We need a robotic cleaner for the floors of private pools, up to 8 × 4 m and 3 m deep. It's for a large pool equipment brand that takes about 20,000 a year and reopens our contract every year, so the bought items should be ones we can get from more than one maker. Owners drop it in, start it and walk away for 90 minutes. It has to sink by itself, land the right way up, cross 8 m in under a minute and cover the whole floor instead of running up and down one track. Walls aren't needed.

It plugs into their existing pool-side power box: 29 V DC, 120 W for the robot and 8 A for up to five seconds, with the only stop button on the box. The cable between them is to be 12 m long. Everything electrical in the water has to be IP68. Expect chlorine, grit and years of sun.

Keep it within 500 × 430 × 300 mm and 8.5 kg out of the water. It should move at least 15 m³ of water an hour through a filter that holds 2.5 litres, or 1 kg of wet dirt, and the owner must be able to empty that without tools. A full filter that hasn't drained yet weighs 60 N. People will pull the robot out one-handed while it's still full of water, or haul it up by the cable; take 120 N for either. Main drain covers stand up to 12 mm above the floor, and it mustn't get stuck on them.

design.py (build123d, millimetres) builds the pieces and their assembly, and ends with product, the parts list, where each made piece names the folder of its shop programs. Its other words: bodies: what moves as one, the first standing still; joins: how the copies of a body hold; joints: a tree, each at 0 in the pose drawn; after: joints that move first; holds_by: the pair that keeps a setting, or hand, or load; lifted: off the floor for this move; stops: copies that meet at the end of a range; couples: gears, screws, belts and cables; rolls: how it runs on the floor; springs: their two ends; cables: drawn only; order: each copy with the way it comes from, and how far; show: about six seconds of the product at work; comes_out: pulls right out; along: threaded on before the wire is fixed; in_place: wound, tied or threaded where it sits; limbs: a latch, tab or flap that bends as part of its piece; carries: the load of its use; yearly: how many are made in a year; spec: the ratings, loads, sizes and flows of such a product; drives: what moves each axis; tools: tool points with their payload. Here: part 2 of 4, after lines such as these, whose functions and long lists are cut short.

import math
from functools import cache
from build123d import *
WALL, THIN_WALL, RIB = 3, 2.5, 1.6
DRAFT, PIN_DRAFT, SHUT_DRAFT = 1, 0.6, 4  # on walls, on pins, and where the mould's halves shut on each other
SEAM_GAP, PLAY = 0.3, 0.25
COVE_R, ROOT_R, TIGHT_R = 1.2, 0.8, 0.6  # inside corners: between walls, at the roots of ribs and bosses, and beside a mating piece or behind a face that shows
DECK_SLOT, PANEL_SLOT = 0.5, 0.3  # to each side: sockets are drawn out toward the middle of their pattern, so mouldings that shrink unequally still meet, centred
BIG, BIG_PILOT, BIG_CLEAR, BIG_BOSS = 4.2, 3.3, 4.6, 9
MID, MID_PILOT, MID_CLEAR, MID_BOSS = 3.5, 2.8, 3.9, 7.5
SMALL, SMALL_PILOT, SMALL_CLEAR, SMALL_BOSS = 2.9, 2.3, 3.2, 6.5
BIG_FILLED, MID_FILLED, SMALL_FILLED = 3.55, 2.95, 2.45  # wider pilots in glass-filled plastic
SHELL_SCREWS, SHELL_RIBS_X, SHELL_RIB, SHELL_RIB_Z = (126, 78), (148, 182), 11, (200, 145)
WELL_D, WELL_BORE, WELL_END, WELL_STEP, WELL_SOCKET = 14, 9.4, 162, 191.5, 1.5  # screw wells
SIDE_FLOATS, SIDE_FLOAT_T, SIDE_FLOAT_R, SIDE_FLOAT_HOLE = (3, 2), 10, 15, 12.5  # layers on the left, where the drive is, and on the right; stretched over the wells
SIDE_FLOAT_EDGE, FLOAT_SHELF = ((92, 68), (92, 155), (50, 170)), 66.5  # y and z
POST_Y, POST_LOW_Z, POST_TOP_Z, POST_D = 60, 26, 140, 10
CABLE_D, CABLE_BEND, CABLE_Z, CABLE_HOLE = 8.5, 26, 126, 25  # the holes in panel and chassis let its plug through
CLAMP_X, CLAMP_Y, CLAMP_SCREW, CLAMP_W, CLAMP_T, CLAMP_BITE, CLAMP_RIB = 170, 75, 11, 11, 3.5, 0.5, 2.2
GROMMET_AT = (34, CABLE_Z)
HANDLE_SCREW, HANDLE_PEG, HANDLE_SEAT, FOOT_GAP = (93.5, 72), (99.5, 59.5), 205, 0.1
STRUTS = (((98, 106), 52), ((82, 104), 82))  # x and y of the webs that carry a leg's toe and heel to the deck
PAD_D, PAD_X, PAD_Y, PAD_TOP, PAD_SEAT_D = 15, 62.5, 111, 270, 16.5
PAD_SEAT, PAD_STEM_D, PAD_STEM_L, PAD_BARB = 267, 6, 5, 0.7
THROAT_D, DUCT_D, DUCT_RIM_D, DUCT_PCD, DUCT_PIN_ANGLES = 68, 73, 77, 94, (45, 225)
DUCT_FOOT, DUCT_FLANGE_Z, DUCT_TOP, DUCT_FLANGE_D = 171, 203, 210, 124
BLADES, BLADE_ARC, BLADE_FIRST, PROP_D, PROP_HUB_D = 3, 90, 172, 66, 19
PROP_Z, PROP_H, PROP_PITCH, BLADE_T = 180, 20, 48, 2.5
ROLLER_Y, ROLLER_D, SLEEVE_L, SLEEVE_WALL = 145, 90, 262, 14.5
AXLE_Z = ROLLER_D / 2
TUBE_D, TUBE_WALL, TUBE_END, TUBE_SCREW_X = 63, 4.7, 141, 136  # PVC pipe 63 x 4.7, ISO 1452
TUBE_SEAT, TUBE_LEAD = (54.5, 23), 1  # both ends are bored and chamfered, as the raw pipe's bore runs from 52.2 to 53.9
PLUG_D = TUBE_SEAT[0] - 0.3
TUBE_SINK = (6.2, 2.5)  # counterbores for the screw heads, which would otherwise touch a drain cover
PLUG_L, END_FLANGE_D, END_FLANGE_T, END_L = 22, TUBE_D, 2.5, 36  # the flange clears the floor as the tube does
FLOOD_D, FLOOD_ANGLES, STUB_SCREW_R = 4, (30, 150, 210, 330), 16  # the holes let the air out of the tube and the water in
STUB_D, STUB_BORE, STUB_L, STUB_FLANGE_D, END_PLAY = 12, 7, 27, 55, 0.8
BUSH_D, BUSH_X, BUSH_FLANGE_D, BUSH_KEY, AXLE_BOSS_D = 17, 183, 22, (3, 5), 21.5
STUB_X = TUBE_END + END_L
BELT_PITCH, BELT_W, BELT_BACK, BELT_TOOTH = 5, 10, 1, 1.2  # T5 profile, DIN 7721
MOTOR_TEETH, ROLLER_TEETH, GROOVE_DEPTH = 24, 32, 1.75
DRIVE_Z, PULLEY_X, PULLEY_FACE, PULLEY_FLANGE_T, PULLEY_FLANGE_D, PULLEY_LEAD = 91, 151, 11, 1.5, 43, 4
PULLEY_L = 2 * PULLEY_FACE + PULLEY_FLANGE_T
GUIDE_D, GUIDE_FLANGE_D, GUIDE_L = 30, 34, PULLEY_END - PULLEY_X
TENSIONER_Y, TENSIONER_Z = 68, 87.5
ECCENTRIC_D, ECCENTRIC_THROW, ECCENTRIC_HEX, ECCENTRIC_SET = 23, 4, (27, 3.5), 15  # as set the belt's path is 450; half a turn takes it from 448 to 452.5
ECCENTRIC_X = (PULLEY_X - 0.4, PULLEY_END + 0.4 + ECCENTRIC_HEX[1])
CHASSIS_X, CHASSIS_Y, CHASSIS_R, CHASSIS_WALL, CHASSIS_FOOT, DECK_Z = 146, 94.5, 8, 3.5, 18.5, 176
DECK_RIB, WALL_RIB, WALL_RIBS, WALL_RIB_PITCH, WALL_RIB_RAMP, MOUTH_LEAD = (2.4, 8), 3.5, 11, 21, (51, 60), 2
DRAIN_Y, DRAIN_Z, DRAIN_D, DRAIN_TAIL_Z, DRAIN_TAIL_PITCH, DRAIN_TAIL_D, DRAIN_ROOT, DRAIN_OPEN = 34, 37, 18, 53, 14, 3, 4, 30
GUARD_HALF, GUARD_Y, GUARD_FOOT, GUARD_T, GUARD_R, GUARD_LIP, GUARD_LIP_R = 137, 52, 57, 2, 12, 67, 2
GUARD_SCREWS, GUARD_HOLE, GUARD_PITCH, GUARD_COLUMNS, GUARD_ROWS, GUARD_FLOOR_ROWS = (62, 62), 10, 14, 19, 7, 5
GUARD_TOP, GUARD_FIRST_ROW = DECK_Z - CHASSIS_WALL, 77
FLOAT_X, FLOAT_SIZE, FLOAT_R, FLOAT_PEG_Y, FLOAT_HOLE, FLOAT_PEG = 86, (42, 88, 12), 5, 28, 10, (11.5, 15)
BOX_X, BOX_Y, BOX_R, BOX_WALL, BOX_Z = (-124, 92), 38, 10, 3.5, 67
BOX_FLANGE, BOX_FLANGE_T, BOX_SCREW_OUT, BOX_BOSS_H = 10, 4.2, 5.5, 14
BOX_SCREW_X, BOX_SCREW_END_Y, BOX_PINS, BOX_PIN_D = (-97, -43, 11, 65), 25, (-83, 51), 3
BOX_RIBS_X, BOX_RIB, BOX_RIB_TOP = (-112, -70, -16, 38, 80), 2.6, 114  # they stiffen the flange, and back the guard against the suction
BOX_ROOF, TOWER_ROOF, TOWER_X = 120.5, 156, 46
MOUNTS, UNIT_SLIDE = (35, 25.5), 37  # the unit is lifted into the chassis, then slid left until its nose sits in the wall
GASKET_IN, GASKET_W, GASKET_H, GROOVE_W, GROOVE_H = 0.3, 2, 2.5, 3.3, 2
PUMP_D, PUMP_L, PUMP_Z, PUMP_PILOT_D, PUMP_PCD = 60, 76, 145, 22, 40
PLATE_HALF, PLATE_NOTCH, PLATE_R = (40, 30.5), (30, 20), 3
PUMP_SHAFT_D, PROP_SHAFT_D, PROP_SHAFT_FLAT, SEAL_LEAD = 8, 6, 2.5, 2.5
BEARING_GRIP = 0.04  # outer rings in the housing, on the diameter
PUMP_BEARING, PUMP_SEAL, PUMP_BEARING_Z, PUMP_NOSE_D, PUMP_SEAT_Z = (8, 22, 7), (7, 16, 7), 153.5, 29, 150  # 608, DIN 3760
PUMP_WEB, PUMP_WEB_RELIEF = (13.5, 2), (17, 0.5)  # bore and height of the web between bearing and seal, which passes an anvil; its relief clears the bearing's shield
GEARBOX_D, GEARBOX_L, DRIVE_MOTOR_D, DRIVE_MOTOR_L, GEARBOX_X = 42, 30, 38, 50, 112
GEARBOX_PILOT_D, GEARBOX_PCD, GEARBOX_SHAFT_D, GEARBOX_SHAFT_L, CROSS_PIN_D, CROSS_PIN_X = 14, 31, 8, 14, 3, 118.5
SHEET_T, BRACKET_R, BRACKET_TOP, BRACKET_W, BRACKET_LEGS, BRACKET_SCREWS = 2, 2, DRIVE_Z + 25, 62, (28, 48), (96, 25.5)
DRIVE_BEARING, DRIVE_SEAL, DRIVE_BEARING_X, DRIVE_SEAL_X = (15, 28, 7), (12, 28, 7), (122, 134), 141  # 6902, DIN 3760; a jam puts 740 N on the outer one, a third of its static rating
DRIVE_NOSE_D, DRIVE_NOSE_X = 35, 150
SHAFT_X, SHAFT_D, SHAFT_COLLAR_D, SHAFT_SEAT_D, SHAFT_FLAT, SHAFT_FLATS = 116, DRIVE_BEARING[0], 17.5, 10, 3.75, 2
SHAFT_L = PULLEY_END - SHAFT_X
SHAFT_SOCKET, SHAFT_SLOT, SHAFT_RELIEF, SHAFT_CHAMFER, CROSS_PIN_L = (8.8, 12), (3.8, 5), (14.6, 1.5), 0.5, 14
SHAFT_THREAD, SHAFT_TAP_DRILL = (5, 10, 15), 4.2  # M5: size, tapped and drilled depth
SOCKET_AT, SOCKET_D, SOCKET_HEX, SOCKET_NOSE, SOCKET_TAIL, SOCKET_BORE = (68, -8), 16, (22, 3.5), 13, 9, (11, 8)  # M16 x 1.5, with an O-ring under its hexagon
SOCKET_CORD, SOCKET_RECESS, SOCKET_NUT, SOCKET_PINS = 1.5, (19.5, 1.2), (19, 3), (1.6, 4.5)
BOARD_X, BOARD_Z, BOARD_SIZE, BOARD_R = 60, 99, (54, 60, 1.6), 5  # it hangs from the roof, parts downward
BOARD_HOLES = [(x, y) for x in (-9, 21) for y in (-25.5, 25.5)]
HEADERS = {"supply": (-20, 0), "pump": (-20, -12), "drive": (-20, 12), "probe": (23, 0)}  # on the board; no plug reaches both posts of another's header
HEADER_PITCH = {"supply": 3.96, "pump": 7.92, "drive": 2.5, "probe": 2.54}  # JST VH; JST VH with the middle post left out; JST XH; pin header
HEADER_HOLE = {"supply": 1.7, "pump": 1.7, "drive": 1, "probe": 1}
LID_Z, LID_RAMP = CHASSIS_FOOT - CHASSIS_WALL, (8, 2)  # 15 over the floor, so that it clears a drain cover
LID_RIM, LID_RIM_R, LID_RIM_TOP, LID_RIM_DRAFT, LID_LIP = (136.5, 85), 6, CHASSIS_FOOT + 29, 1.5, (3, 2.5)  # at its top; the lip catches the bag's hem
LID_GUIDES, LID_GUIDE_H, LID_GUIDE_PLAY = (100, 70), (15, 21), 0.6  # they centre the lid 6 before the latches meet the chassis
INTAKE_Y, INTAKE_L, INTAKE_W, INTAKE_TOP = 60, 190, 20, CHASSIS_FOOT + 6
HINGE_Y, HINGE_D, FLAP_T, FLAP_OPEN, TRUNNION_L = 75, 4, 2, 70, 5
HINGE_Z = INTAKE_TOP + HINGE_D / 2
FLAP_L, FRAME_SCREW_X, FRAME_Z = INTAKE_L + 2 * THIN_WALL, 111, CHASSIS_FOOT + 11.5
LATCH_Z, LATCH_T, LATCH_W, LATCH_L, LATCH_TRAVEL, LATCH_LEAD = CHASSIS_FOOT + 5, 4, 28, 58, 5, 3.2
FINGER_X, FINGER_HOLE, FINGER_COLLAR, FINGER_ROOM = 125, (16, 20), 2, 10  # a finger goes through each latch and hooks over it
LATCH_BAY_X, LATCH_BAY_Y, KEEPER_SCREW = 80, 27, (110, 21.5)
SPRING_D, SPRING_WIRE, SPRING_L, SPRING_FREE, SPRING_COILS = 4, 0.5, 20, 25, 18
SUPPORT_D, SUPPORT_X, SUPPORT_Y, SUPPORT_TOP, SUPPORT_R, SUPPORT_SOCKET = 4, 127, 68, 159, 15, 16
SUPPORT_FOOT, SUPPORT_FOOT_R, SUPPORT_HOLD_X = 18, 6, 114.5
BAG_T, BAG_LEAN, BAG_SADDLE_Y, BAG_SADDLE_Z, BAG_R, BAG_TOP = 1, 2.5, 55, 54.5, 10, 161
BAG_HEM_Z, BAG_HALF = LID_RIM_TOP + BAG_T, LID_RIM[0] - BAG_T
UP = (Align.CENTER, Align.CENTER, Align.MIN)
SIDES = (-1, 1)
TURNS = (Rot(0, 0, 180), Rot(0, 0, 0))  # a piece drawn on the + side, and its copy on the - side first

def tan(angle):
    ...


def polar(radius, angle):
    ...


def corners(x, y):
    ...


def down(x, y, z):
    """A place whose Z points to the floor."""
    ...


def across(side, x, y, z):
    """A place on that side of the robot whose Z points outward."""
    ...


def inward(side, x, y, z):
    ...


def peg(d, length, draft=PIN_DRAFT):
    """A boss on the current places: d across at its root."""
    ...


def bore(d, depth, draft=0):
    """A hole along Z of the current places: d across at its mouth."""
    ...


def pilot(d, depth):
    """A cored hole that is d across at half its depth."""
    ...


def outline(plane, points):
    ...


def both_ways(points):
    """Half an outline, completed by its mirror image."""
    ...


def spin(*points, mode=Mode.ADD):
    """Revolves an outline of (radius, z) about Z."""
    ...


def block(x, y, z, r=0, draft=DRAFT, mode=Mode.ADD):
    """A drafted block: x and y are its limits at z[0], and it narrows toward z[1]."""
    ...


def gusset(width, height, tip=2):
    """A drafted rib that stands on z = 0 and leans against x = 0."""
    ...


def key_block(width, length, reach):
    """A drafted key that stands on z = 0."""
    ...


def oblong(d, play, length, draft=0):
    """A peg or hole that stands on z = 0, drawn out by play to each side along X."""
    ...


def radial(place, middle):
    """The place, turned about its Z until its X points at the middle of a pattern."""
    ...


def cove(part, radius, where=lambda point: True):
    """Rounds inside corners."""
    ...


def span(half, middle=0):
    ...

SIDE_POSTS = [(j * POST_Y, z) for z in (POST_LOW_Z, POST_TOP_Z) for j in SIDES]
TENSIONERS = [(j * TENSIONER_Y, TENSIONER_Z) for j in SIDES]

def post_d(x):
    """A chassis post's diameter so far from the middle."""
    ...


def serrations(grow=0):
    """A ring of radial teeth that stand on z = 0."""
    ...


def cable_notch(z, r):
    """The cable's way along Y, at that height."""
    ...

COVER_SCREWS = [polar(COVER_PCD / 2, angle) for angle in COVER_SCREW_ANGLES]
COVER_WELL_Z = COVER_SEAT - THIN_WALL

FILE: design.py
def make_pad():
    """Its barb springs out under the handle's wall."""
    high, stem, neck = PAD_TOP - PAD_SEAT, PAD_STEM_D / 2 - 0.05, -PAD_STEM_L - 0.05
    with BuildPart() as pad:
        spin((0, high), (0, neck - 3.5), (stem - 1, neck - 3.5), (stem + PAD_BARB, neck - 1), (stem + PAD_BARB, neck), (stem, neck), (stem, 0), (PAD_D / 2, 0), (PAD_D / 2, high))
        fillet(pad.edges().sort_by(Axis.Z)[-1], 0.8)
    return pad.part


# ---------------------------------------------------------------- outlet


DUCT_SCREWS = [polar(DUCT_PCD / 2, 90 * k) for k in range(4)]


def make_duct_ring():
    face, throat, tube = DUCT_FLANGE_Z + THIN_WALL, THROAT_D / 2, DUCT_D / 2
    with BuildPart() as duct:
        spin((throat + 1.2, DUCT_FOOT), (tube, DUCT_FOOT), (tube + 0.5, DUCT_FLANGE_Z), (DUCT_FLANGE_D / 2, DUCT_FLANGE_Z), (DUCT_FLANGE_D / 2, face), (DUCT_RIM_D / 2, face),
             (DUCT_RIM_D / 2 - 0.2, DUCT_TOP), (throat + 1, DUCT_TOP), (throat + 0.45, DUCT_TOP - 1), (throat, DUCT_FOOT + 3))
        cove(duct.part, ROOT_R)
        with Locations((0, 0, face)), PolarLocations(DUCT_RIM_D / 2 - 0.5, 4):
            add(gusset(5, 3, 4))
        with Locations([(x, y, face) for x, y in COVER_SCREWS]):
            peg(MID_BOSS, COVER_WELL_Z - face)
        with Locations([down(x, y, COVER_WELL_Z) for x, y in COVER_SCREWS]):
            pilot(MID_PILOT, COVER_WELL_Z - DUCT_FLANGE_Z)
        with Locations([(x, y, DUCT_FLANGE_Z) for x, y in DUCT_SCREWS]):
            bore(MID_CLEAR, THIN_WALL)
        with Locations([(*polar(DUCT_PCD / 2, angle), DUCT_FLANGE_Z) for angle in DUCT_PIN_ANGLES]):
            bore(3, THIN_WALL)
        with Locations([(0, j * DUCT_FLANGE_D / 2, DUCT_FLANGE_Z) for j in SIDES]):
            Box(3, 5, THIN_WALL, align=UP, mode=Mode.SUBTRACT)
    return duct.part


def helix_z(angle):
    return PROP_H / 2 - PROP_PITCH * angle / 360


def blade(inner, outer, low, high, arc=BLADE_ARC):
    """A helical strip about Z, from low to high over the helix."""
    cuts = []
    for k in range(7):
        angle = arc * (k / 6 - 0.5)
        z = helix_z(angle)
        cuts.append(outline(Plane.XZ.rotated((0, 0, angle)), [(inner, z + low), (outer, z + low), (outer, z + high), (inner, z + high)]))
    with BuildPart() as strip:
        loft(cuts)
    return strip.part


def d_hole(d, flat, z, depth, draft=0, flats=1):
    with BuildSketch(Plane.XY.offset(z)) as hole:
        Circle(d / 2)
        with PolarLocations(flat, flats):
            Rectangle(d, d, align=(Align.MIN, Align.CENTER), mode=Mode.SUBTRACT)
    extrude(hole.sketch, amount=depth, taper=draft, mode=Mode.SUBTRACT)


def under_blade(inner, outer):
    """What lies under a blade, spreading downward at both ends."""
    with BuildPart() as under:
        add(blade(inner, outer, -PROP_H, 0, BLADE_ARC + 30))
        for i in SIDES:
            split(bisect_by=Plane((0, 0, helix_z(i * BLADE_ARC / 2)), z_dir=(*polar(1, i * (BLADE_ARC / 2 + 90)), tan(SHUT_DRAFT))), keep=Keep.BOTTOM)
    return under.part


def make_propeller():
    """Lifts the water when it turns anticlockwise from above, which tightens its screw; z = 0 is its underside."""
    hub, sleeve = PROP_HUB_D / 2, PROP_SHAFT_D / 2 + 2.2
    with BuildPart() as prop:
        with PolarLocations(0, BLADES, BLADE_FIRST):  # under the blades the hub has its draft the other way
            add(under_blade(hub - 1.2, hub + 1))
        spin((0, 0), (hub + 0.05, 0), (hub + 0.35, PROP_H), (0, PROP_H), mode=Mode.INTERSECT)
        with PolarLocations(0, BLADES, BLADE_FIRST):
            add(blade(hub - 1, PROP_D / 2, -BLADE_T / 2, BLADE_T / 2))
        spin((0, 0), (sleeve, 0), (sleeve + 0.3, PROP_H - 5.5), (hub - 2.3, PROP_H - 5.5), (hub - 2, 0),
             (hub, 0), (hub - 0.25, PROP_H - 2), (hub - 2, PROP_H), (4.8, PROP_H), (4.7, PROP_H - 3), (0, PROP_H - 3))
        d_hole(PROP_SHAFT_D + 0.35, PROP_SHAFT_FLAT + 0.18, 0, PROP_H - 5.5, PIN_DRAFT)
        bore(3.4, PROP_H)
    return prop.part


# ---------------------------------------------------------------- chassis


def wall_x(z):
    """The outside of the chassis' end wall."""
    return CHASSIS_X - (z - CHASSIS_FOOT) * tan(DRAFT)


def on_wall(side, y, z):
    """A place on the end wall: Z points out of it, Y up along it."""
    return Rot(0, 0, 90 * side) * Pos(side * y, -wall_x(z), z) * Rot(90 - DRAFT, 0, 0)


def chassis_body(inset):
    with BuildPart() as body:
        block(span(CHASSIS_X - inset), span(CHASSIS_Y - inset), (CHASSIS_FOOT, DECK_Z - inset), CHASSIS_R - inset)
        fillet(body.edges().group_by(Axis.Z)[-1], CHASSIS_WALL + 1 - inset)
    return body.part


def chassis_room():
    """The inside, with a lead-in at its mouth that cams the latches back."""
    inset = CHASSIS_WALL - MOUTH_LEAD
    with BuildPart() as room:
        add(chassis_body(CHASSIS_WALL))
        block(span(CHASSIS_X - inset), span(CHASSIS_Y - inset), (CHASSIS_FOOT, CHASSIS_FOOT + 2 * MOUTH_LEAD), CHASSIS_R - inset, 45)
    return room.part


def bag_y(z):
    """The inside of the bag's outer wall."""
    return LID_RIM[1] - BAG_T - (z - BAG_HEM_Z) * tan(BAG_LEAN)


@cache
def wall_ribs():
    """They stiffen the long walls, and hold the bag off walls and deck: the filtered water rises between them."""
    (foot, knee), eave, off = WALL_RIB_RAMP, BAG_TOP + BAG_T + 1.5, BAG_T + 0.5
    wall = [(CHASSIS_Y - CHASSIS_WALL + 1 - (z - CHASSIS_FOOT) * tan(DRAFT), z) for z in (GUARD_TOP + 0.5, foot - 2)]
    side = [*wall, (bag_y(knee) + off, knee), (bag_y(eave) + off, eave), (GUARD_LIP + 2.5, eave), (GUARD_LIP + 1.5, GUARD_TOP + 0.5)]
    with BuildPart() as rib:
        extrude(outline(Plane.YZ, side), amount=WALL_RIB, both=True)
        block(span(WALL_RIB / 2), (0, 2 * CHASSIS_Y), (DECK_Z, foot - 5), draft=PIN_DRAFT - 0.05, mode=Mode.INTERSECT)
    return [turn * Pos((k - (WALL_RIBS - 1) / 2) * WALL_RIB_PITCH, 0, 0) * rib.part for k in range(WALL_RIBS) for turn in TURNS]


def clamp_pedestal():
    """Two bosses with two notched webs between them; z = 0 lies inside the chassis' wall."""
    high = CLAMP_X - wall_x(CABLE_Z) + 2
    with BuildPart() as pedestal:
        with GridLocations(2 * CLAMP_SCREW, 0, 2, 1):
            peg(BIG_BOSS + 0.5, high)
        for j in SIDES:
            block(span(CLAMP_SCREW), span(CLAMP_RIB / 2 + 0.2, j * (CLAMP_RIB + 0.8)), (0, high), draft=PIN_DRAFT)
        cable_notch(high, CABLE_D / 2 - CLAMP_BITE)
        with Locations([down(i * CLAMP_SCREW, 0, high) for i in SIDES]):
            pilot(BIG_PILOT, high - 2.5)
    return pedestal.part


def post(side, y, z, end):
    with Locations(across(side, wall_x(z) - 1, y, z)):
        peg(POST_D, end - wall_x(z) + 1)
    with Locations(inward(side, end, y, z)):
        pilot(BIG_PILOT, end - wall_x(z))


def make_chassis():
    """An upturned tub that carries every group."""
    with BuildPart() as chassis:
        add(chassis_body(0))
        for side in SIDES:
            with Locations([across(side, wall_x(z) - 1, y, z) * Rot(0, 0, 90 + 90 * side) for y, z in SIDE_POSTS[:2]]):
                with PolarLocations(POST_D / 2 - 1, 3, -90, 270):
                    add(gusset(6, round(WELL_END - 0.2 - wall_x(POST_LOW_Z) + 1, 1), 5))
            for y, z in SIDE_POSTS:
                post(side, y, z, WELL_END + WELL_SOCKET)
        for y, z in TENSIONERS:  # the eccentric is clamped on the gussets
            with Locations(across(-1, wall_x(z) - 1, y, z)), PolarLocations(POST_D / 2 - 1, 6):
                add(gusset(9, ECCENTRIC_X[0] - wall_x(z) + 1, 8))
            post(-1, y, z, ECCENTRIC_X[1] + WELL_SOCKET - 0.5)
        with Locations(across(-1, wall_x(CABLE_Z) - 2, CLAMP_Y, CABLE_Z)):
            add(clamp_pedestal())
        add(chassis_room(), mode=Mode.SUBTRACT)
        add(wall_ribs())
        cove(chassis.part, ROOT_R, lambda p: abs(p.X) < GUARD_HALF or abs(math.hypot(abs(p.Y) - POST_Y, p.Z - POST_TOP_Z) - POST_D / 2) < 0.1)  # the ribs, and the posts that have no gussets
        for side in SIDES:
            with Locations([inward(side, CHASSIS_X, j * DRAIN_Y, DRAIN_Z) for j in SIDES]):
                bore(DRAIN_D, 2 * CHASSIS_WALL)
            with Locations([inward(side, CHASSIS_X, j * DRAIN_Y + k * DRAIN_TAIL_PITCH / 2, DRAIN_TAIL_Z) for j, k in corners(1, 1)]):
                bore(DRAIN_TAIL_D, 2 * CHASSIS_WALL)
            with Locations((side * CHASSIS_X, 0, LATCH_Z + LATCH_T / 2)):
                Box(4 * CHASSIS_WALL, LATCH_W + 2, LATCH_T + 0.4, mode=Mode.SUBTRACT)
        with Locations(inward(-1, CHASSIS_X, 0, DRIVE_Z)):
            bore(DRIVE_NOSE_D + 0.1, 3 * CHASSIS_WALL)
        with Locations(inward(-1, CHASSIS_X, *GROMMET_AT)):
            bore(CABLE_HOLE, 3 * CHASSIS_WALL)
        rib, toe = (DECK_Z, DECK_Z + DECK_RIB[1]), STRUTS[0][1]
        for i in SIDES:  # ribs on the deck
            block(span(DECK_RIB[0] / 2, i * GUARD_SCREWS[0]), span(SHELL_SCREWS[1] + 6), rib)
            block(span(SHELL_SCREWS[0]), span(DECK_RIB[0] / 2, i * GUARD_SCREWS[1]), rib)
            for j in SIDES:
                block(span(DECK_RIB[0] / 2, i * HANDLE_SCREW[0]), (j * (toe - 6), j * HANDLE_SCREW[1]), rib)
        cups = [([radial(Pos(x, y, DECK_Z), (0, 0, DECK_Z)) for x, y in corners(*screw)], high) for screw, high in ((SHELL_SCREWS, 2), (HANDLE_SCREW, DECK_RIB[1]))]
        for places, high in cups:  # slotted, they centre the bosses of the shell and the top panel
            with Locations(places):
                add(oblong(BIG_BOSS + 4, DECK_SLOT, high, PIN_DRAFT))
        with Locations([(x, y, DECK_Z) for x, y in DUCT_SCREWS]):
            peg(MID_BOSS + 0.5, DUCT_FLANGE_Z - DECK_Z)
        with Locations([(x, y, DECK_Z) for x, y in corners(*GUARD_SCREWS)]):
            peg(MID_BOSS, 10)
        cove(chassis.part, ROOT_R, lambda p: p.Z > DECK_Z - 0.1)
        for places, high in cups:
            with Locations(places):
                add([oblong(BIG_BOSS - 0.1, DECK_SLOT, high, -DRAFT), Pos(0, 0, -CHASSIS_WALL) * oblong(BIG_CLEAR, DECK_SLOT, CHASSIS_WALL)], mode=Mode.SUBTRACT)
        with Locations([down(x, y, DUCT_FLANGE_Z) for x, y in DUCT_SCREWS]):
            pilot(MID_PILOT, 12)
        with Locations([(x, y, GUARD_TOP) for x, y in DUCT_SCREWS]):
            pilot(MID_BOSS - 3.2, DUCT_FLANGE_Z - 14 - GUARD_TOP)
        with Locations([(x, y, DECK_Z - CHASSIS_WALL) for x, y in corners(*GUARD_SCREWS)]):
            pilot(MID_PILOT, 10 + CHASSIS_WALL)
        with Locations([(x, y, DECK_Z) for x, y in corners(FLOAT_X, FLOAT_PEG_Y)]):
            peg(*FLOAT_PEG)
            bore(FLOAT_PEG[0] - 4.5, FLOAT_PEG[1], -PIN_DRAFT)
        with Locations([(x, y, DECK_Z - CHASSIS_WALL) for x, y in corners(*MOUNTS)]):
            bore(BIG_CLEAR, CHASSIS_WALL)
        with Locations((0, 0, DECK_Z - CHASSIS_WALL)):
            bore(DUCT_D + 0.6, CHASSIS_WALL)
        with Locations((UNIT_SLIDE, 0, DECK_Z - CHASSIS_WALL)):  # notch for the pump's shaft on its way in
            bore(PUMP_SHAFT_D, CHASSIS_WALL)
    return chassis.part


def make_motor_guard():
    """Keeps the bag off the motor unit and the propeller."""
    t = GUARD_T
    with BuildPart() as guard:
        with BuildSketch(Plane.YZ) as section:
            outer = [(GUARD_Y, GUARD_FOOT), (GUARD_Y, GUARD_TOP - t), (GUARD_LIP, GUARD_TOP - t), (GUARD_LIP, GUARD_TOP), (GUARD_Y - t, GUARD_TOP), (GUARD_Y - t, GUARD_FOOT + t)]
            Polygon(*outer, *((-y, z) for y, z in reversed(outer)), align=None)
            for (y, z), r in zip([outer[k] for k in (0, 5, 1, 4)], (GUARD_R, GUARD_R - t, GUARD_LIP_R, GUARD_LIP_R + t)):
                fillet([v for v in section.vertices() if math.hypot(abs(v.X) - y, v.Y - z) < 0.01], r)
        extrude(amount=GUARD_HALF, both=True)
        with BuildSketch(Plane.XZ), Locations((0, GUARD_FIRST_ROW + (GUARD_ROWS - 1) * GUARD_PITCH / 2)), GridLocations(GUARD_PITCH, GUARD_PITCH, GUARD_COLUMNS, GUARD_ROWS):
            Rectangle(GUARD_HOLE, GUARD_HOLE)
        extrude(amount=GUARD_Y + 1, both=True, mode=Mode.SUBTRACT)
        with BuildSketch(Plane.XY.offset(GUARD_FOOT)), GridLocations(GUARD_PITCH, GUARD_PITCH, GUARD_COLUMNS, GUARD_FLOOR_ROWS):
            Rectangle(GUARD_HOLE, GUARD_HOLE)
        extrude(amount=t, mode=Mode.SUBTRACT)
        with Locations([(x, y, GUARD_TOP - t) for x, y in corners(*GUARD_SCREWS)]):
            bore(MID_CLEAR, t)
    return guard.part


def make_drain_flap():
    """Lies on z = 0 and hangs by two barbed tails, which stand on y = 0."""
    half, drop, r = DRAIN_D / 2 + 4, DRAIN_TAIL_Z - DRAIN_Z, DRAIN_TAIL_D / 2 - 0.05
    with BuildPart() as tail:
        spin((0, 0), (0, -CHASSIS_WALL - 3), (1, -CHASSIS_WALL - 3), (r + 0.6, -CHASSIS_WALL - 0.6), (r + 0.6, -CHASSIS_WALL - 0.1), (r, -CHASSIS_WALL - 0.1), (r, 0))
    with BuildPart() as flap:
        with BuildSketch():
            with Locations((0, -drop)):
                Circle(half)
                Rectangle(2 * half, drop + 5, align=(Align.CENTER, Align.MIN))
        extrude(amount=1.5)
        with GridLocations(DRAIN_TAIL_PITCH, 0, 2, 1):
            add(tail.part)
    return flap.part


def make_float():
    """Closed-cell trim float, stretched over two pegs and trapped under the centre cover."""
    with BuildPart() as foam:
        with BuildSketch():
            RectangleRounded(*FLOAT_SIZE[:2], FLOAT_R)
            with GridLocations(0, 2 * FLOAT_PEG_Y, 1, 2):
                Circle(FLOAT_HOLE / 2, mode=Mode.SUBTRACT)
        extrude(amount=FLOAT_SIZE[2])
    return foam.part


SIDE_FLOAT_HOLES = SIDE_POSTS[2:] + TENSIONERS


def make_side_float():
    """With the deck floats it trims the weight under water to about 11.5 N, and lifts the centre of buoyancy over the centre of mass."""
    with BuildPart() as foam:
        with BuildSketch() as blank:
            Polygon(*both_ways(SIDE_FLOAT_EDGE), align=None)
            fillet(blank.vertices(), SIDE_FLOAT_R)
            with Locations(SIDE_FLOAT_HOLES):
                Circle(SIDE_FLOAT_HOLE / 2, mode=Mode.SUBTRACT)
        extrude(amount=SIDE_FLOAT_T)
    return foam.part


# ---------------------------------------------------------------- rollers and belts


def make_roller_sleeve():
    """PVA foam, stretched by 2 over the roller tube. It is drawn as cut, though it grows to 91.7 across on the tube."""
    with BuildPart() as sleeve:
        Cylinder(ROLLER_D / 2, SLEEVE_L)
        Cylinder(ROLLER_D / 2 - SLEEVE_WALL, SLEEVE_L, mode=Mode.SUBTRACT)
    return sleeve.part


def make_roller_tube():
    with BuildPart() as tube:
        Cylinder(TUBE_D / 2, 2 * TUBE_END)
        Cylinder(TUBE_D / 2 - TUBE_WALL, 2 * TUBE_END, mode=Mode.SUBTRACT)
        with Locations(Pos(0, 0, -TUBE_END), down(0, 0, TUBE_END)):
            bore(*TUBE_SEAT)
        chamfer(tube.edges().filter_by(GeomType.CIRCLE).filter_by(lambda e: abs(e.center().Z) > TUBE_END - 1 and e.radius < TUBE_D / 2 - 1), TUBE_LEAD)
        with Locations([(0, 0, i * TUBE_SCREW_X) for i in SIDES]):
            Cylinder(SMALL_CLEAR / 2, 2 * TUBE_D, rotation=(0, 90, 0), mode=Mode.SUBTRACT)
        with Locations([inward(i, TUBE_D / 2 + 1, 0, j * TUBE_SCREW_X) for i, j in corners(1, 1)]):
            bore(TUBE_SINK[0], TUBE_SINK[1] + 1)
    return tube.part


def tip_radius(teeth):
    return teeth * BELT_PITCH / (2 * math.pi) - 0.42  # T5 pulley, DIN 7721


def pulley_teeth(teeth, plane, grow=0):
    r, mouth = tip_radius(teeth) + grow, 1.5
    with BuildSketch(plane) as wheel:
        Circle(r)
        with PolarLocations(r, teeth):
            Polygon((-GROOVE_DEPTH, GROOVE_DEPTH * tan(25) - mouth), (1, -mouth - tan(25)), (1, mouth + tan(25)), (-GROOVE_DEPTH, mouth - GROOVE_DEPTH * tan(25)), align=None, mode=Mode.SUBTRACT)
    return wheel.sketch


FLOOD_HOLES = [polar(STUB_SCREW_R, angle) for angle in FLOOD_ANGLES]
STUB_SCREWS = [(0, j * STUB_SCREW_R) for j in SIDES]


def make_roller_end():
    """Plug and toothed pulley."""
    plug, room, wall_z = PLUG_D / 2, tip_radius(ROLLER_TEETH) - 4, END_L - THIN_WALL
    with BuildPart() as end:
        extrude(pulley_teeth(ROLLER_TEETH, Plane.XY.offset(END_FLANGE_T), 0.2), amount=END_L - END_FLANGE_T, taper=PIN_DRAFT)
        spin((0, 0), (plug - 2.5, 0), (plug - 2.25, -PLUG_L), (plug - 1, -PLUG_L), (plug - 0.25, 1.5 - PLUG_L), (plug, 0),
             (END_FLANGE_D / 2, 0), (END_FLANGE_D / 2, END_FLANGE_T), (0, END_FLANGE_T))
        with Locations((0, 0, END_L)):
            peg(STUB_BORE - 0.2, 3, 3)
        bore(2 * room, wall_z, PIN_DRAFT)
        cove(end.part, COVE_R, lambda p: math.hypot(p.X, p.Y) < plug - 1 and (p.Z < 1 or abs(p.Z - wall_z) < 1))
        with Locations([down(x, y, wall_z) for x, y in STUB_SCREWS]):
            peg(MID_BOSS - 0.5, 9)
        cove(end.part, ROOT_R, lambda p: p.Z < 1 or abs(p.Z - wall_z) < 1)
        bore(3, END_L + 3)
        with Locations([(x, y, wall_z) for x, y in FLOOD_HOLES]):
            bore(FLOOD_D, THIN_WALL)
        with Locations([down(x, y, END_L) for x, y in STUB_SCREWS]):
            bore(MID_PILOT, 9 + THIN_WALL)
        for i in SIDES:  # lugs for the two radial screws
            block((i * (room + 0.4), i * (plug - 1.5)), span(2.6), (0, TUBE_SCREW_X - TUBE_END - 3.5))
            with Locations(inward(i, plug + 1, 0, TUBE_SCREW_X - TUBE_END)):
                bore(SMALL_PILOT, 9)
    return end.part


def make_stub_axle():
    """The roller's axle, on a disc that is the pulley's outer flange."""
    t, flange, stub = END_FLANGE_T, STUB_FLANGE_D / 2, STUB_D / 2
    tip = stub - (STUB_L - t) * tan(PIN_DRAFT)
    with BuildPart() as axle:
        spin((0, 0), (flange - 2, 0), (flange, 0.6), (flange, t), (stub + 1, t), (stub, t + 1), (tip, STUB_L - 1.5), (tip - 1.5, STUB_L), (0, STUB_L))
        bore(STUB_BORE, STUB_L - t, PIN_DRAFT)
        for d, places in ((MID_CLEAR, STUB_SCREWS), (FLOOD_D, FLOOD_HOLES)):
            with Locations(places):
                bore(d, t)
    return axle.part


def make_bush():
    """Runs wet, and takes the roller's end thrust on its floor. It slips into its seat, where a key stops it turning and the stub axle shuts it in."""
    r, deep = BUSH_D / 2 - 0.1, STUB_X + STUB_L + END_PLAY - BUSH_X
    tip = r - deep * tan(PIN_DRAFT)
    with BuildPart() as bush:
        spin((0, 0), (BUSH_FLANGE_D / 2, 0), (BUSH_FLANGE_D / 2, 2), (r, 2), (tip, deep + 1.2), (tip - 0.8, deep + 2), (0, deep + 2))
        with Locations((BUSH_D / 2, 0, 2)):
            add(key_block(*BUSH_KEY, 1.8))
        bore(STUB_D + 0.4, deep, PIN_DRAFT)
        spin((0, 0), (STUB_D / 2 + 1, 0), (0, STUB_D / 2 + 1), mode=Mode.SUBTRACT)
    return bush.part


def make_guide_roller():
    """Runs wet on its eccentric, and presses on the back of a belt."""
    t, r, flange, hole = PULLEY_FLANGE_T, GUIDE_D / 2, GUIDE_FLANGE_D / 2, ECCENTRIC_D / 2 + PLAY
    narrow = hole - GUIDE_L * tan(PIN_DRAFT)
    with BuildPart() as roller:
        spin((narrow, 0), (flange, 0), (flange, t - 0.4), (r, t), (r, GUIDE_L - t), (flange, GUIDE_L - t + 0.4), (flange, GUIDE_L), (hole + 0.5, GUIDE_L), (hole, GUIDE_L - 0.5))
    return roller.part


def make_eccentric():
    """Axle of a guide roller. With the side panel on, it is turned by its hexagon until the belt has no slack."""
    (flats, head), length = ECCENTRIC_HEX, ECCENTRIC_X[1] - ECCENTRIC_X[0]
    with BuildPart() as eccentric:
        with BuildSketch(), Locations((ECCENTRIC_THROW, 0)):
            RegularPolygon(flats / 2, 6, major_radius=False)
        extrude(amount=head, taper=DRAFT)
        with Locations((ECCENTRIC_THROW, 0, head)):
            peg(ECCENTRIC_D, length - head)
        bore(post_d(ECCENTRIC_X[1]) + 0.2, length, -PIN_DRAFT)
        add(serrations(0.2), mode=Mode.SUBTRACT)
        with BuildSketch() as hollow:
            with Locations((ECCENTRIC_THROW, 0)):
                Circle(ECCENTRIC_D / 2 - 2.2)
            Circle(POST_D / 2 + 2.2, mode=Mode.SUBTRACT)
            fillet(hollow.vertices().filter_by(lambda v: abs(v.Y) > 1), 1.3)
        extrude(amount=length - THIN_WALL, taper=PIN_DRAFT, mode=Mode.SUBTRACT)
    return eccentric.part


def strands(wheels, grow=0):
    """The straight runs of a band round wheels (y, z, radius), which are listed anticlockwise; one on its back has a negative radius."""
    runs = []
    for (y0, z0, r0), (y1, z1, r1) in zip(wheels, wheels[1:] + wheels[:1]):
        out = math.degrees(math.atan2(z1 - z0, y1 - y0) - math.acos((r0 - r1) / math.hypot(y1 - y0, z1 - z0)))
        runs.append((Vector(y0, z0) + polar(r0 + grow, out), Vector(y1, z1) + polar(r1 + grow, out)))
    return runs


def band(wheels, grow=0):
    runs = strands(wheels, grow)
    with BuildSketch(Plane.XY) as inside:
        with BuildLine(Plane.XY):
            for (start, end), (following, _) in zip(runs, runs[1:] + runs[:1]):
                Line(start, end)
                TangentArc(end, following, tangent=end - start)
        make_face()
    return inside.sketch


GUIDE_Y, GUIDE_Z = tuple(Vector(TENSIONER_Y, TENSIONER_Z) + polar(ECCENTRIC_THROW, -ECCENTRIC_SET))[:2]
BELT_WHEELS = [(0, DRIVE_Z, tip_radius(MOTOR_TEETH)), (ROLLER_Y, AXLE_Z, tip_radius(ROLLER_TEETH)), (GUIDE_Y, GUIDE_Z, -GUIDE_D / 2 - BELT_BACK)]


def make_belt():
    """T5 belt; its teeth are drawn on the free strands only."""
    inside, back = band(BELT_WHEELS), band(BELT_WHEELS, BELT_BACK)
    with BuildSketch() as section:
        add(back)
        add(inside, mode=Mode.SUBTRACT)
        for start, end in strands(BELT_WHEELS):
            way = (end - start).normalized()
            count = int((end - start).length / BELT_PITCH) - 3
            with Locations(Location((start + end) / 2, (0, 0, math.degrees(math.atan2(way.Y, way.X))))), GridLocations(BELT_PITCH, 0, count, 1):
                Polygon((-1.4, -0.2), (1.4, -0.2), (0.9, BELT_TOOTH), (-0.9, BELT_TOOTH), align=None)
    with BuildPart() as belt:
        with BuildSketch(Plane.YZ):
            add(section.sketch)
        extrude(amount=BELT_W / 2, both=True)
    return belt.part


def make_motor_pulley():
    """Two toothed rings with a flange between them."""
    half, hub, rim = PULLEY_L / 2, SHAFT_SEAT_D / 2 + 2.3, tip_radius(MOTOR_TEETH) - 3.8
    with BuildPart() as pulley:
        extrude(pulley_teeth(MOTOR_TEETH, Plane.XY, 0.06), amount=half, both=True, taper=PIN_DRAFT)
        Cylinder(PULLEY_FLANGE_D / 2, PULLEY_FLANGE_T)
        for i in SIDES:
            spin((hub, i * half), (hub + 0.2, i * 1.5), (rim - 0.2, i * 1.5), (rim, i * half), mode=Mode.SUBTRACT)
            for k in range(3):  # spokes
                add(Rot(0, 0, 60 * k) * key_block(RIB + 0.4, i * half, rim + 1))
            d_hole(SHAFT_SEAT_D + 0.6, SHAFT_FLAT + 0.3, i * half, -i * PULLEY_LEAD, 3.5, SHAFT_FLATS)
        d_hole(SHAFT_SEAT_D + 0.1, SHAFT_FLAT + 0.05, -half, PULLEY_L, flats=SHAFT_FLATS)
        cove(pulley.part, ROOT_R, lambda p: hub - 0.1 < math.hypot(p.X, p.Y) < rim + 0.1)
    return pulley.part


def make_pulley_flange():
    with BuildPart() as flange:
        Cylinder(PULLEY_FLANGE_D / 2, PULLEY_FLANGE_T, align=UP)
        d_hole(SHAFT_SEAT_D + 0.1, SHAFT_FLAT + 0.05, 0, PULLEY_FLANGE_T, flats=SHAFT_FLATS)
    return flange.part

# ---------------------------------------------------------------- sealed motor unit


BOX_SCREWS = [(x, j * (BOX_Y + BOX_SCREW_OUT)) for x in BOX_SCREW_X for j in SIDES] + [(x + i * BOX_SCREW_OUT, j * BOX_SCREW_END_Y) for x, i in zip(BOX_X, SIDES) for j in SIDES]
BRACKET_HOLES = [(-BRACKET_SCREWS[0], j * BRACKET_SCREWS[1]) for j in SIDES]
BOARD_SCREWS = [(BOARD_X + x, y) for x, y in BOARD_HOLES]
LID_PINS = [(x, j * (BOX_Y + BOX_SCREW_OUT)) for x, j in zip(BOX_PINS, SIDES)]
PUMP_WEB_Z = PUMP_BEARING_Z + PUMP_BEARING[2]
PUMP_SEAL_Z = PUMP_WEB_Z + PUMP_WEB[1]


def box_slab(grow, z, draft=DRAFT, mode=Mode.ADD):
    """The housing's outline, grown, from one height to another."""
    block((BOX_X[0] - grow, BOX_X[1] + grow), span(BOX_Y + grow), z, BOX_R + grow, draft, mode)


def box_body(inset):
    with BuildPart() as body:
        box_slab(-inset, (BOX_Z, TOWER_ROOF - inset))
        for i in SIDES:
            block((i * (TOWER_X - inset), i * 200), span(100), (TOWER_ROOF + 1, BOX_ROOF - inset), mode=Mode.SUBTRACT)
        fillet([e for e in body.edges() if e.bounding_box().min.Z > BOX_ROOF - 5], 1 if inset else 4)
    return body.part


def box_ring(middle, width, z, draft=0, mode=Mode.ADD):
    with BuildPart(mode=Mode.PRIVATE) as ring:
        box_slab(middle + width / 2, z, draft)
        box_slab(middle - width / 2, z, -draft, Mode.SUBTRACT)
    add(ring.part, mode=mode)


def make_motor_housing():
    seal_top, under, seat = PUMP_SEAL_Z + PUMP_SEAL[2], TOWER_ROOF - BOX_WALL, (PUMP_BEARING[1] - BEARING_GRIP) / 2
    with BuildPart() as housing:
        add(box_body(0))
        box_slab(BOX_FLANGE, (BOX_Z, BOX_Z + BOX_FLANGE_T))
        cove(housing.part, COVE_R)
        for x in BOX_RIBS_X:
            block(span(BOX_RIB / 2, x), span(BOX_Y + BOX_FLANGE - 0.5), (BOX_Z + 1, BOX_RIB_TOP), draft=PIN_DRAFT)
        cove(housing.part, ROOT_R, lambda p: p.Z > BOX_Z + BOX_BOSS_H)
        with Locations([(x, y, BOX_Z + 1) for x, y in BOX_SCREWS]):
            peg(MID_BOSS, BOX_BOSS_H)
        with Locations([down(x, y, BOX_Z) for x, y in LID_PINS]):
            peg(BOX_PIN_D, SHEET_T + 1, 3)
        with Locations(across(-1, -BOX_X[0] - 2, 0, DRIVE_Z)):
            peg(DRIVE_NOSE_D, DRIVE_NOSE_X + BOX_X[0] + 2)
        add(box_body(BOX_WALL), mode=Mode.SUBTRACT)
        box_ring(-GASKET_IN, GROOVE_W, (BOX_Z, BOX_Z + GROOVE_H), 3 * DRAFT, Mode.SUBTRACT)
        cove(housing.part, TIGHT_R, lambda p: abs(p.Z - BOX_Z - GROOVE_H) < 0.1)
        with Locations((0, 0, TOWER_ROOF)):
            peg(PUMP_NOSE_D, PUMP_WEB_Z + 2.5 - TOWER_ROOF)
            peg(PUMP_SEAL[1] + 2 * BOX_WALL, seal_top + 1 - TOWER_ROOF)
        with Locations(down(0, 0, under)):
            peg(PUMP_NOSE_D - 1, under - PUMP_SEAT_Z)
        cove(housing.part, ROOT_R, lambda p: p.Z > BOX_ROOF or p.X < BOX_X[0] + 1 and abs(math.hypot(p.Y, p.Z - DRIVE_Z) - DRIVE_NOSE_D / 2) < 0.1)  # round both noses
        spin((0, PUMP_SEAT_Z), (seat + 0.6, PUMP_SEAT_Z), (seat, PUMP_SEAT_Z + 1), (seat, PUMP_WEB_Z), (PUMP_WEB_RELIEF[0] / 2, PUMP_WEB_Z),
             (PUMP_WEB_RELIEF[0] / 2 - PUMP_WEB_RELIEF[1], PUMP_WEB_Z + PUMP_WEB_RELIEF[1]), (PUMP_WEB[0] / 2, PUMP_WEB_Z + PUMP_WEB_RELIEF[1]), (PUMP_WEB[0] / 2, PUMP_SEAL_Z),
             (PUMP_SEAL[1] / 2, PUMP_SEAL_Z), (PUMP_SEAL[1] / 2, seal_top), (PUMP_SEAL[1] / 2 + 0.5, seal_top + 1), (0, seal_top + 1), mode=Mode.SUBTRACT)  # the seal goes in from the wet side
        with BuildPart(mode=Mode.PRIVATE) as seats:
            bearing = (DRIVE_BEARING[1] - BEARING_GRIP) / 2  # one bore with a lead-in, for both bearings and the seal
            spin((0, GEARBOX_X), (bearing - 1.5, GEARBOX_X), (bearing - 1.5, DRIVE_BEARING_X[0]), (bearing, DRIVE_BEARING_X[0]),
                 (bearing, DRIVE_NOSE_X - 1.2), (bearing + 0.5, DRIVE_NOSE_X), (0, DRIVE_NOSE_X))
        with Locations(across(-1, 0, 0, DRIVE_Z)):
            add(seats.part, mode=Mode.SUBTRACT)
        with Locations([(x, y, TOWER_ROOF) for x, y in corners(*MOUNTS)]):  # hangs under the deck
            peg(BIG_BOSS, GUARD_TOP - TOWER_ROOF)
        with Locations([down(x, y, GUARD_TOP) for x, y in corners(*MOUNTS)]):
            pilot(BIG_FILLED, 12)
        with Locations([down(x, y, under) for x, y in corners(*MOUNTS)]):  # carries the pump plate
            peg(MID_BOSS, under - PUMP_Z - SHEET_T)
        with Locations([(x, y, PUMP_Z + SHEET_T) for x, y in corners(*MOUNTS)]):
            pilot(MID_FILLED, 12)
        with Locations([(x, y, BRACKET_TOP) for x, y in BRACKET_HOLES]):  # carries the drive bracket
            peg(MID_BOSS, 14)
            pilot(MID_FILLED, 12)
        with Locations([down(x, y, BOX_ROOF - BOX_WALL) for x, y in BOARD_SCREWS]):  # carries the board
            peg(SMALL_BOSS, BOX_ROOF - BOX_WALL - BOARD_Z)
        with Locations([(x, y, BOARD_Z) for x, y in BOARD_SCREWS]):
            pilot(SMALL_FILLED, 14)
        with Locations([(x, y, BOX_Z) for x, y in BOX_SCREWS]):
            pilot(MID_FILLED, BOX_BOSS_H - 1.5)
        with Locations(down(*SOCKET_AT, BOX_ROOF)):
            bore(SOCKET_D + 0.2, BOX_WALL)
            bore(*SOCKET_RECESS)
    return housing.part


LID_PIN_HOLE, LID_SLOT = BOX_PIN_D + 0.2, 0.5  # one pin stands in a round hole, the other in a slot that points at it
LID_HOLES = {MID_CLEAR: BOX_SCREWS, LID_PIN_HOLE: LID_PINS[:1]}


def make_housing_lid():
    """Stainless plate: it gives the heat of both motors to the water."""
    with BuildPart() as lid:
        box_slab(BOX_FLANGE, (BOX_Z - SHEET_T, BOX_Z), 0)
        for d, places in LID_HOLES.items():
            with Locations([down(x, y, BOX_Z) for x, y in places]):
                bore(d, SHEET_T)
        with Locations(radial(down(*LID_PINS[1], BOX_Z), LID_PINS[0])):
            add(oblong(LID_PIN_HOLE, LID_SLOT, SHEET_T), mode=Mode.SUBTRACT)
    return lid.part


def make_gasket():
    """Drawn at its free height; the lid squeezes it by a fifth."""
    with BuildPart() as gasket:
        box_ring(-GASKET_IN, GASKET_W, (0, GASKET_H))
    return gasket.part


PUMP_HOLES = [polar(PUMP_PCD / 2, 90 * k) for k in range(4)]
GEARBOX_HOLES = [polar(GEARBOX_PCD / 2, 45 + 90 * k) for k in range(4)]
PLATE_SIDE = [(PLATE_HALF[0], -PLATE_HALF[1]), (PLATE_HALF[0], -PLATE_NOTCH[1]), (PLATE_NOTCH[0], -PLATE_NOTCH[1]), PLATE_NOTCH, (PLATE_HALF[0], PLATE_NOTCH[1]), PLATE_HALF]
PLATE_HOLES = {PUMP_PILOT_D + 0.2: [(0, 0)], 4.5: PUMP_HOLES, MID_CLEAR: corners(*MOUNTS)}
BRACKET_FACE_HOLES = {GEARBOX_PILOT_D + 0.2: [(0, 0)], 3.4: GEARBOX_HOLES}


def make_pump_plate():
    """Its notches let it pass the drive motor."""
    with BuildPart() as plate:
        with BuildSketch() as blank:
            Polygon(*both_ways(PLATE_SIDE), align=None)
            fillet(blank.vertices(), PLATE_R)
        extrude(amount=SHEET_T)
        for d, places in PLATE_HOLES.items():
            with Locations(places):
                bore(d, SHEET_T)
    return plate.part


def make_drive_bracket():
    t, x, z = SHEET_T, -GEARBOX_X - SHEET_T, BRACKET_TOP
    reach, drop = BRACKET_LEGS
    with BuildPart() as bracket:
        with BuildSketch(Plane.XZ) as section:
            Polygon((x, z), (x, z - drop), (x + t, z - drop), (x + t, z - t), (x + reach, z - t), (x + reach, z), align=None)
            for (u, v), r in (((x, z), BRACKET_R + t), ((x + t, z - t), BRACKET_R)):
                fillet(section.vertices().sort_by_distance((u, v, 0))[0], r)
        extrude(amount=BRACKET_W / 2, both=True)
        fillet([e for e in bracket.edges() if abs(e.length - t) < 0.01 and (e.center().Z < z - drop + 1 or e.center().X > x + reach - 1)], PLATE_R)
        for d, places in BRACKET_FACE_HOLES.items():
            with Locations(across(-1, GEARBOX_X, 0, DRIVE_Z)), Locations(places):
                bore(d, t)
        with Locations([(x, y, z - t) for x, y in BRACKET_HOLES]):
            bore(MID_CLEAR, t)
    return bracket.part


SHAFT_COLLAR = DRIVE_BEARING_X[0] + DRIVE_BEARING[2] - SHAFT_X, DRIVE_BEARING_X[1] - SHAFT_X
SHAFT_LAND, SHAFT_STEP = DRIVE_SEAL_X - SHAFT_X, PULLEY_X - SHAFT_X


def make_output_shaft():
    """z = 0 is its inner end, where a slot takes the gearmotor's cross pin. The seal's land is smaller than the bearings' bore, and a cone leads the lips on to it."""
    r, land, seat, collar, c = SHAFT_D / 2, DRIVE_SEAL[0] / 2, SHAFT_SEAT_D / 2, SHAFT_COLLAR_D / 2, SHAFT_CHAMFER
    with BuildPart() as shaft:
        spin((0, 0), (r - c, 0), (r, c), (r, SHAFT_COLLAR[0]), (collar, SHAFT_COLLAR[0]), (collar, SHAFT_COLLAR[1]), (r, SHAFT_COLLAR[1]),
             (r, SHAFT_LAND - c), (r - c, SHAFT_LAND), (land, SHAFT_LAND), (land, SHAFT_STEP - SEAL_LEAD), (seat, SHAFT_STEP), (seat, SHAFT_L - c), (seat - c, SHAFT_L), (0, SHAFT_L))
        for z, way in zip(SHAFT_COLLAR, SIDES):  # reliefs for the grinding wheel
            spin((SHAFT_RELIEF[0] / 2, z), (r, z), (r, z + way * SHAFT_RELIEF[1]), (SHAFT_RELIEF[0] / 2, z + way * SHAFT_RELIEF[1]), mode=Mode.SUBTRACT)
        spin((0, 0), (SHAFT_SOCKET[0] / 2, 0), (SHAFT_SOCKET[0] / 2, SHAFT_SOCKET[1]), (0, SHAFT_SOCKET[1] + SHAFT_SOCKET[0] / 2 / tan(70)), mode=Mode.SUBTRACT)
        Box(SHAFT_SLOT[0], 2 * SHAFT_D, SHAFT_SLOT[1], align=UP, mode=Mode.SUBTRACT)
        with Locations((0, 0, SHAFT_STEP)), PolarLocations(SHAFT_FLAT, SHAFT_FLATS):
            Box(SHAFT_D, SHAFT_D, SHAFT_L, align=(Align.MIN, Align.CENTER, Align.MIN), mode=Mode.SUBTRACT)
        (thread, tapped, drilled), core = SHAFT_THREAD, SHAFT_TAP_DRILL / 2
        spin((0, SHAFT_L), (0, SHAFT_L - drilled - core / tan(70)), (core, SHAFT_L - drilled), (core, SHAFT_L - tapped), (thread / 2, SHAFT_L - tapped), (thread / 2, SHAFT_L), mode=Mode.SUBTRACT)
    return shaft.part


def make_control_board():
    with BuildPart() as board:
        with BuildSketch():
            RectangleRounded(*BOARD_SIZE[:2], BOARD_R)
            with Locations(BOARD_HOLES):
                Circle(SMALL_CLEAR / 2, mode=Mode.SUBTRACT)
            for name, place in HEADERS.items():
                with Locations(place), GridLocations(0, HEADER_PITCH[name], 1, 2):
                    Circle(HEADER_HOLE[name] / 2, mode=Mode.SUBTRACT)
        extrude(amount=BOARD_SIZE[2])
    return board.part


# ---------------------------------------------------------------- bottom lid and filter


BAY_ROOF, KEEPER_Z = LATCH_Z + LATCH_T + 0.2, LATCH_Z - 0.2 - THIN_WALL
LATCH_HEEL = CHASSIS_X - LATCH_L
SPRING_X = LATCH_HEEL - LATCH_TRAVEL
CRADLE_Z = INTAKE_TOP - 0.2
FINGER_BAY = (SPRING_X + SPRING_L, FINGER_X + FINGER_HOLE[0] / 2)
LIP_Z = LID_RIM_TOP - LID_LIP[1]


def rim_slab(grow, z, draft=0, mode=Mode.ADD):
    """The outline of the lid's rim, grown, from one height to another."""
    block(span(LID_RIM[0] + grow), span(LID_RIM[1] + grow), z, LID_RIM_R + grow, draft, mode)


def lid_guide(rim, wall):
    """Stands on z = 0 between the rim and the chassis' wall, and ends in a lead-in."""
    with BuildPart() as guide:
        for x, thick, high in ((rim, 2.6, LID_GUIDE_H[1]), (wall - CHASSIS_WALL - LID_GUIDE_PLAY, 2.2, LID_GUIDE_H[0])):
            with BuildSketch(Plane.YZ.offset(x)):
                Rectangle(thick, high, align=(Align.CENTER, Align.MIN))
        loft(ruled=True)
    return guide.part


def make_bottom_lid():
    floor, (run, rise) = CHASSIS_FOOT, LID_RAMP
    with BuildPart() as lid:
        rim_slab(0, (LID_RIM_TOP, floor), -LID_RIM_DRAFT)
        rim_slab(LID_LIP[0], (LIP_Z, LID_RIM_TOP))
        chamfer(lid.faces().sort_by(Axis.Z)[-1].edges(), 1)
        rim_slab(-2, (LID_RIM_TOP, floor), PIN_DRAFT, Mode.SUBTRACT)
        block(span(CHASSIS_X), span(CHASSIS_Y), (floor, LID_Z), CHASSIS_R)
        for j in SIDES:  # ramps on the leading edges
            extrude(outline(Plane.YZ, [(j * (CHASSIS_Y - run), LID_Z), (j * CHASSIS_Y, LID_Z), (j * CHASSIS_Y, LID_Z + rise)]), amount=CHASSIS_X, both=True, mode=Mode.SUBTRACT)
        with Locations([turn * Pos(0, j * LID_GUIDES[1], floor) for turn in TURNS for j in SIDES]):
            add(lid_guide(LID_RIM[0], CHASSIS_X))
        with Locations([turn * Pos(i * LID_GUIDES[0], 0, floor) * Rot(0, 0, 90) for turn in TURNS for i in SIDES]):
            add(lid_guide(LID_RIM[1], CHASSIS_Y))
        for i in SIDES:
            block((i * (LATCH_BAY_X - THIN_WALL), i * (LID_RIM[0] - 1)), span(LATCH_BAY_Y + THIN_WALL), (floor, BAY_ROOF + THIN_WALL))
            block((i * (FINGER_BAY[0] - THIN_WALL), i * (LID_RIM[0] - 1)), span(FINGER_HOLE[1] / 2 + THIN_WALL), (BAY_ROOF, BAY_ROOF + FINGER_ROOM + THIN_WALL))
            block(span(FLAP_L / 2), span(INTAKE_W / 2 + THIN_WALL, i * INTAKE_Y), (floor, INTAKE_TOP), 3)
            block(span(INTAKE_L / 2), span(INTAKE_W / 2, i * INTAKE_Y), (LID_Z, INTAKE_TOP), 1, mode=Mode.SUBTRACT)
            block(span(LATCH_BAY_X - 1), span(1, i * LATCH_BAY_Y / 2), (floor, floor + 8))
        cove(lid.part, COVE_R)
        for i in SIDES:
            block((i * LATCH_BAY_X, i * (CHASSIS_X + 5)), span(LATCH_BAY_Y), (LID_Z, BAY_ROOF), mode=Mode.SUBTRACT)
            block([i * x for x in FINGER_BAY], span(FINGER_HOLE[1] / 2), (BAY_ROOF, BAY_ROOF + FINGER_ROOM), 2, mode=Mode.SUBTRACT)
        cove(lid.part, TIGHT_R, lambda p: abs(p.Y) < LATCH_BAY_Y)
        for x, y in corners(FLAP_L / 2 + 2.5, HINGE_Y + 0.5):
            block(span(1.4, x), span(4.5, y), (floor, CRADLE_Z))
        with Locations([(x, y, BAY_ROOF) for x, y in corners(*KEEPER_SCREW)]):
            peg(MID_BOSS, 11)
            pilot(MID_PILOT, 11)
        with Locations([(x, y, floor) for x, y in corners(FRAME_SCREW_X, HINGE_Y)]):
            peg(MID_BOSS, FRAME_Z - floor)
        with Locations([down(x, y, FRAME_Z) for x, y in corners(FRAME_SCREW_X, HINGE_Y)]):
            pilot(MID_PILOT, FRAME_Z - floor)
        for i, y in corners(1, SUPPORT_Y):  # sockets for the bag supports, open toward their feet
            wire, top = SUPPORT_D / 2 + 0.05, floor + SUPPORT_SOCKET
            block((i * (SUPPORT_X - SUPPORT_FOOT_R - 2), i * (SUPPORT_X + wire + THIN_WALL)), span(wire + THIN_WALL, y), (floor, top), 1, PIN_DRAFT)
            block((i * (SUPPORT_X - SUPPORT_FOOT_R - 3), i * (SUPPORT_X + wire)), span(wire, y), (floor, top), 0, -PIN_DRAFT, Mode.SUBTRACT)
    return lid.part


def make_intake_flap():
    """The hinge lies on the X axis; acetal sinks, so the flap falls shut."""
    reach = HINGE_Y - INTAKE_Y + INTAKE_W / 2 + THIN_WALL
    with BuildPart() as flap:
        Box(FLAP_L, reach, FLAP_T, align=(Align.CENTER, Align.MAX, Align.MAX))
        fillet(flap.edges().filter_by(Axis.Z).group_by(Axis.Y)[0], 3)
        Cylinder(HINGE_D / 2 - 0.05, FLAP_L + 2 * TRUNNION_L, rotation=(0, 90, 0))
        chamfer([e for e in flap.edges().filter_by(GeomType.CIRCLE) if abs(e.center().X) > FLAP_L / 2 + 1], 0.5)
    return flap.part


def make_valve_frame():
    """Holds down the flap's trunnions and the feet of a bag support, and stops the flap when open; its origin lies on the hinge."""
    z, foot = FRAME_Z - HINGE_Z, span(SUPPORT_D / 2 + 1.5, SUPPORT_Y - HINGE_Y)
    with BuildPart() as frame:
        with BuildSketch(Plane.XY.offset(z)):
            with Locations((0, -z / tan(FLAP_OPEN))):
                Rectangle(2 * FRAME_SCREW_X, 5 + z / tan(FLAP_OPEN), align=(Align.CENTER, Align.MIN))
            with Locations((0, 5)), GridLocations(FLAP_L / 2 + FRAME_SCREW_X + 5.5, 0, 2, 1):
                Rectangle(FRAME_SCREW_X + 4.5 - FLAP_L / 2, 5.5 - foot[0], align=(Align.CENTER, Align.MAX))
            with GridLocations(2 * FRAME_SCREW_X, 0, 2, 1):
                Circle(MID_CLEAR / 2, mode=Mode.SUBTRACT)
        extrude(amount=THIN_WALL)
        block(span(FLAP_L / 2 + 5), (2.5, 4.5), (z + THIN_WALL, z + THIN_WALL + 4))
        for i in SIDES:
            block(span(1.5, i * (FLAP_L / 2 + 2.2)), span(4.6), (z, CRADLE_Z - HINGE_Z))
            block(span(THIN_WALL / 2, i * SUPPORT_HOLD_X), foot, (z, CHASSIS_FOOT + SUPPORT_D - HINGE_Z))
        with BuildSketch(Plane.YZ):
            Circle(HINGE_D / 2 + 0.2)
            Polygon((-HINGE_D / 2 - 0.2, 0), (-HINGE_D / 2 - 0.35, -4), (HINGE_D / 2 + 0.35, -4), (HINGE_D / 2 + 0.2, 0), align=None)
        extrude(amount=FRAME_SCREW_X, both=True, mode=Mode.SUBTRACT)
    return frame.part


COLLAR_X, COLLAR_Y = span(FINGER_HOLE[0] / 2 + FINGER_COLLAR, FINGER_X), FINGER_HOLE[1] / 2 + FINGER_COLLAR


def make_latch():
    """The finger that draws it back also lifts the lid by it."""
    top = LATCH_Z + LATCH_T
    with BuildPart() as latch:
        block((LATCH_HEEL, CHASSIS_X), span(LATCH_W / 2), (LATCH_Z, top), 1)
        extrude(outline(Plane.XZ, [(CHASSIS_X - LATCH_LEAD, top), (CHASSIS_X, top - LATCH_LEAD), (CHASSIS_X, top)]), amount=LATCH_W, both=True, mode=Mode.SUBTRACT)
        block((LATCH_HEEL - 2, SPRING_X + SPRING_L + LATCH_T * tan(DRAFT) / 2), span(SPRING_D / 2 + 0.3), (top, LATCH_Z), mode=Mode.SUBTRACT)
        for j in SIDES:
            block((LATCH_HEEL + THIN_WALL, COLLAR_X[0] - 1), (j * (SPRING_D / 2 + THIN_WALL), j * (LATCH_W / 2 - THIN_WALL)), (top, LATCH_Z + THIN_WALL), 1, mode=Mode.SUBTRACT)
        block(COLLAR_X, span(COLLAR_Y), (LATCH_Z, KEEPER_Z), 3)  # runs in the keeper's slot, which stops it at the outer end
        block(span(FINGER_HOLE[0] / 2, FINGER_X), span(FINGER_HOLE[1] / 2), (KEEPER_Z, top), 2, -DRAFT, Mode.SUBTRACT)
    return latch.part


def make_latch_keeper():
    top, rail = KEEPER_Z + THIN_WALL, LATCH_W / 2 + PLAY
    with BuildPart() as keeper:
        block((LATCH_BAY_X + 0.5, CHASSIS_X - CHASSIS_WALL - 0.6), span(LATCH_BAY_Y - 0.5), (KEEPER_Z, top), 1)
        block((LATCH_BAY_X + 0.7, LID_RIM[0]), span(rail + 2), (top, BAY_ROOF))
        block((SPRING_X - (BAY_ROOF - top) * tan(DRAFT) / 2, CHASSIS_X), span(rail + 0.05), (BAY_ROOF, top), mode=Mode.SUBTRACT)
        with Locations([(KEEPER_SCREW[0], j * KEEPER_SCREW[1], KEEPER_Z + 1) for j in SIDES]):
            peg(MID_BOSS, BAY_ROOF - KEEPER_Z - 1)
        with Locations([down(KEEPER_SCREW[0], j * KEEPER_SCREW[1], BAY_ROOF) for j in SIDES]):
            pilot(MID_CLEAR, BAY_ROOF - KEEPER_Z)
        block((COLLAR_X[0] - LATCH_TRAVEL - 0.5, COLLAR_X[1]), span(COLLAR_Y + 0.3), (KEEPER_Z, top), draft=0, mode=Mode.SUBTRACT)
    return keeper.part
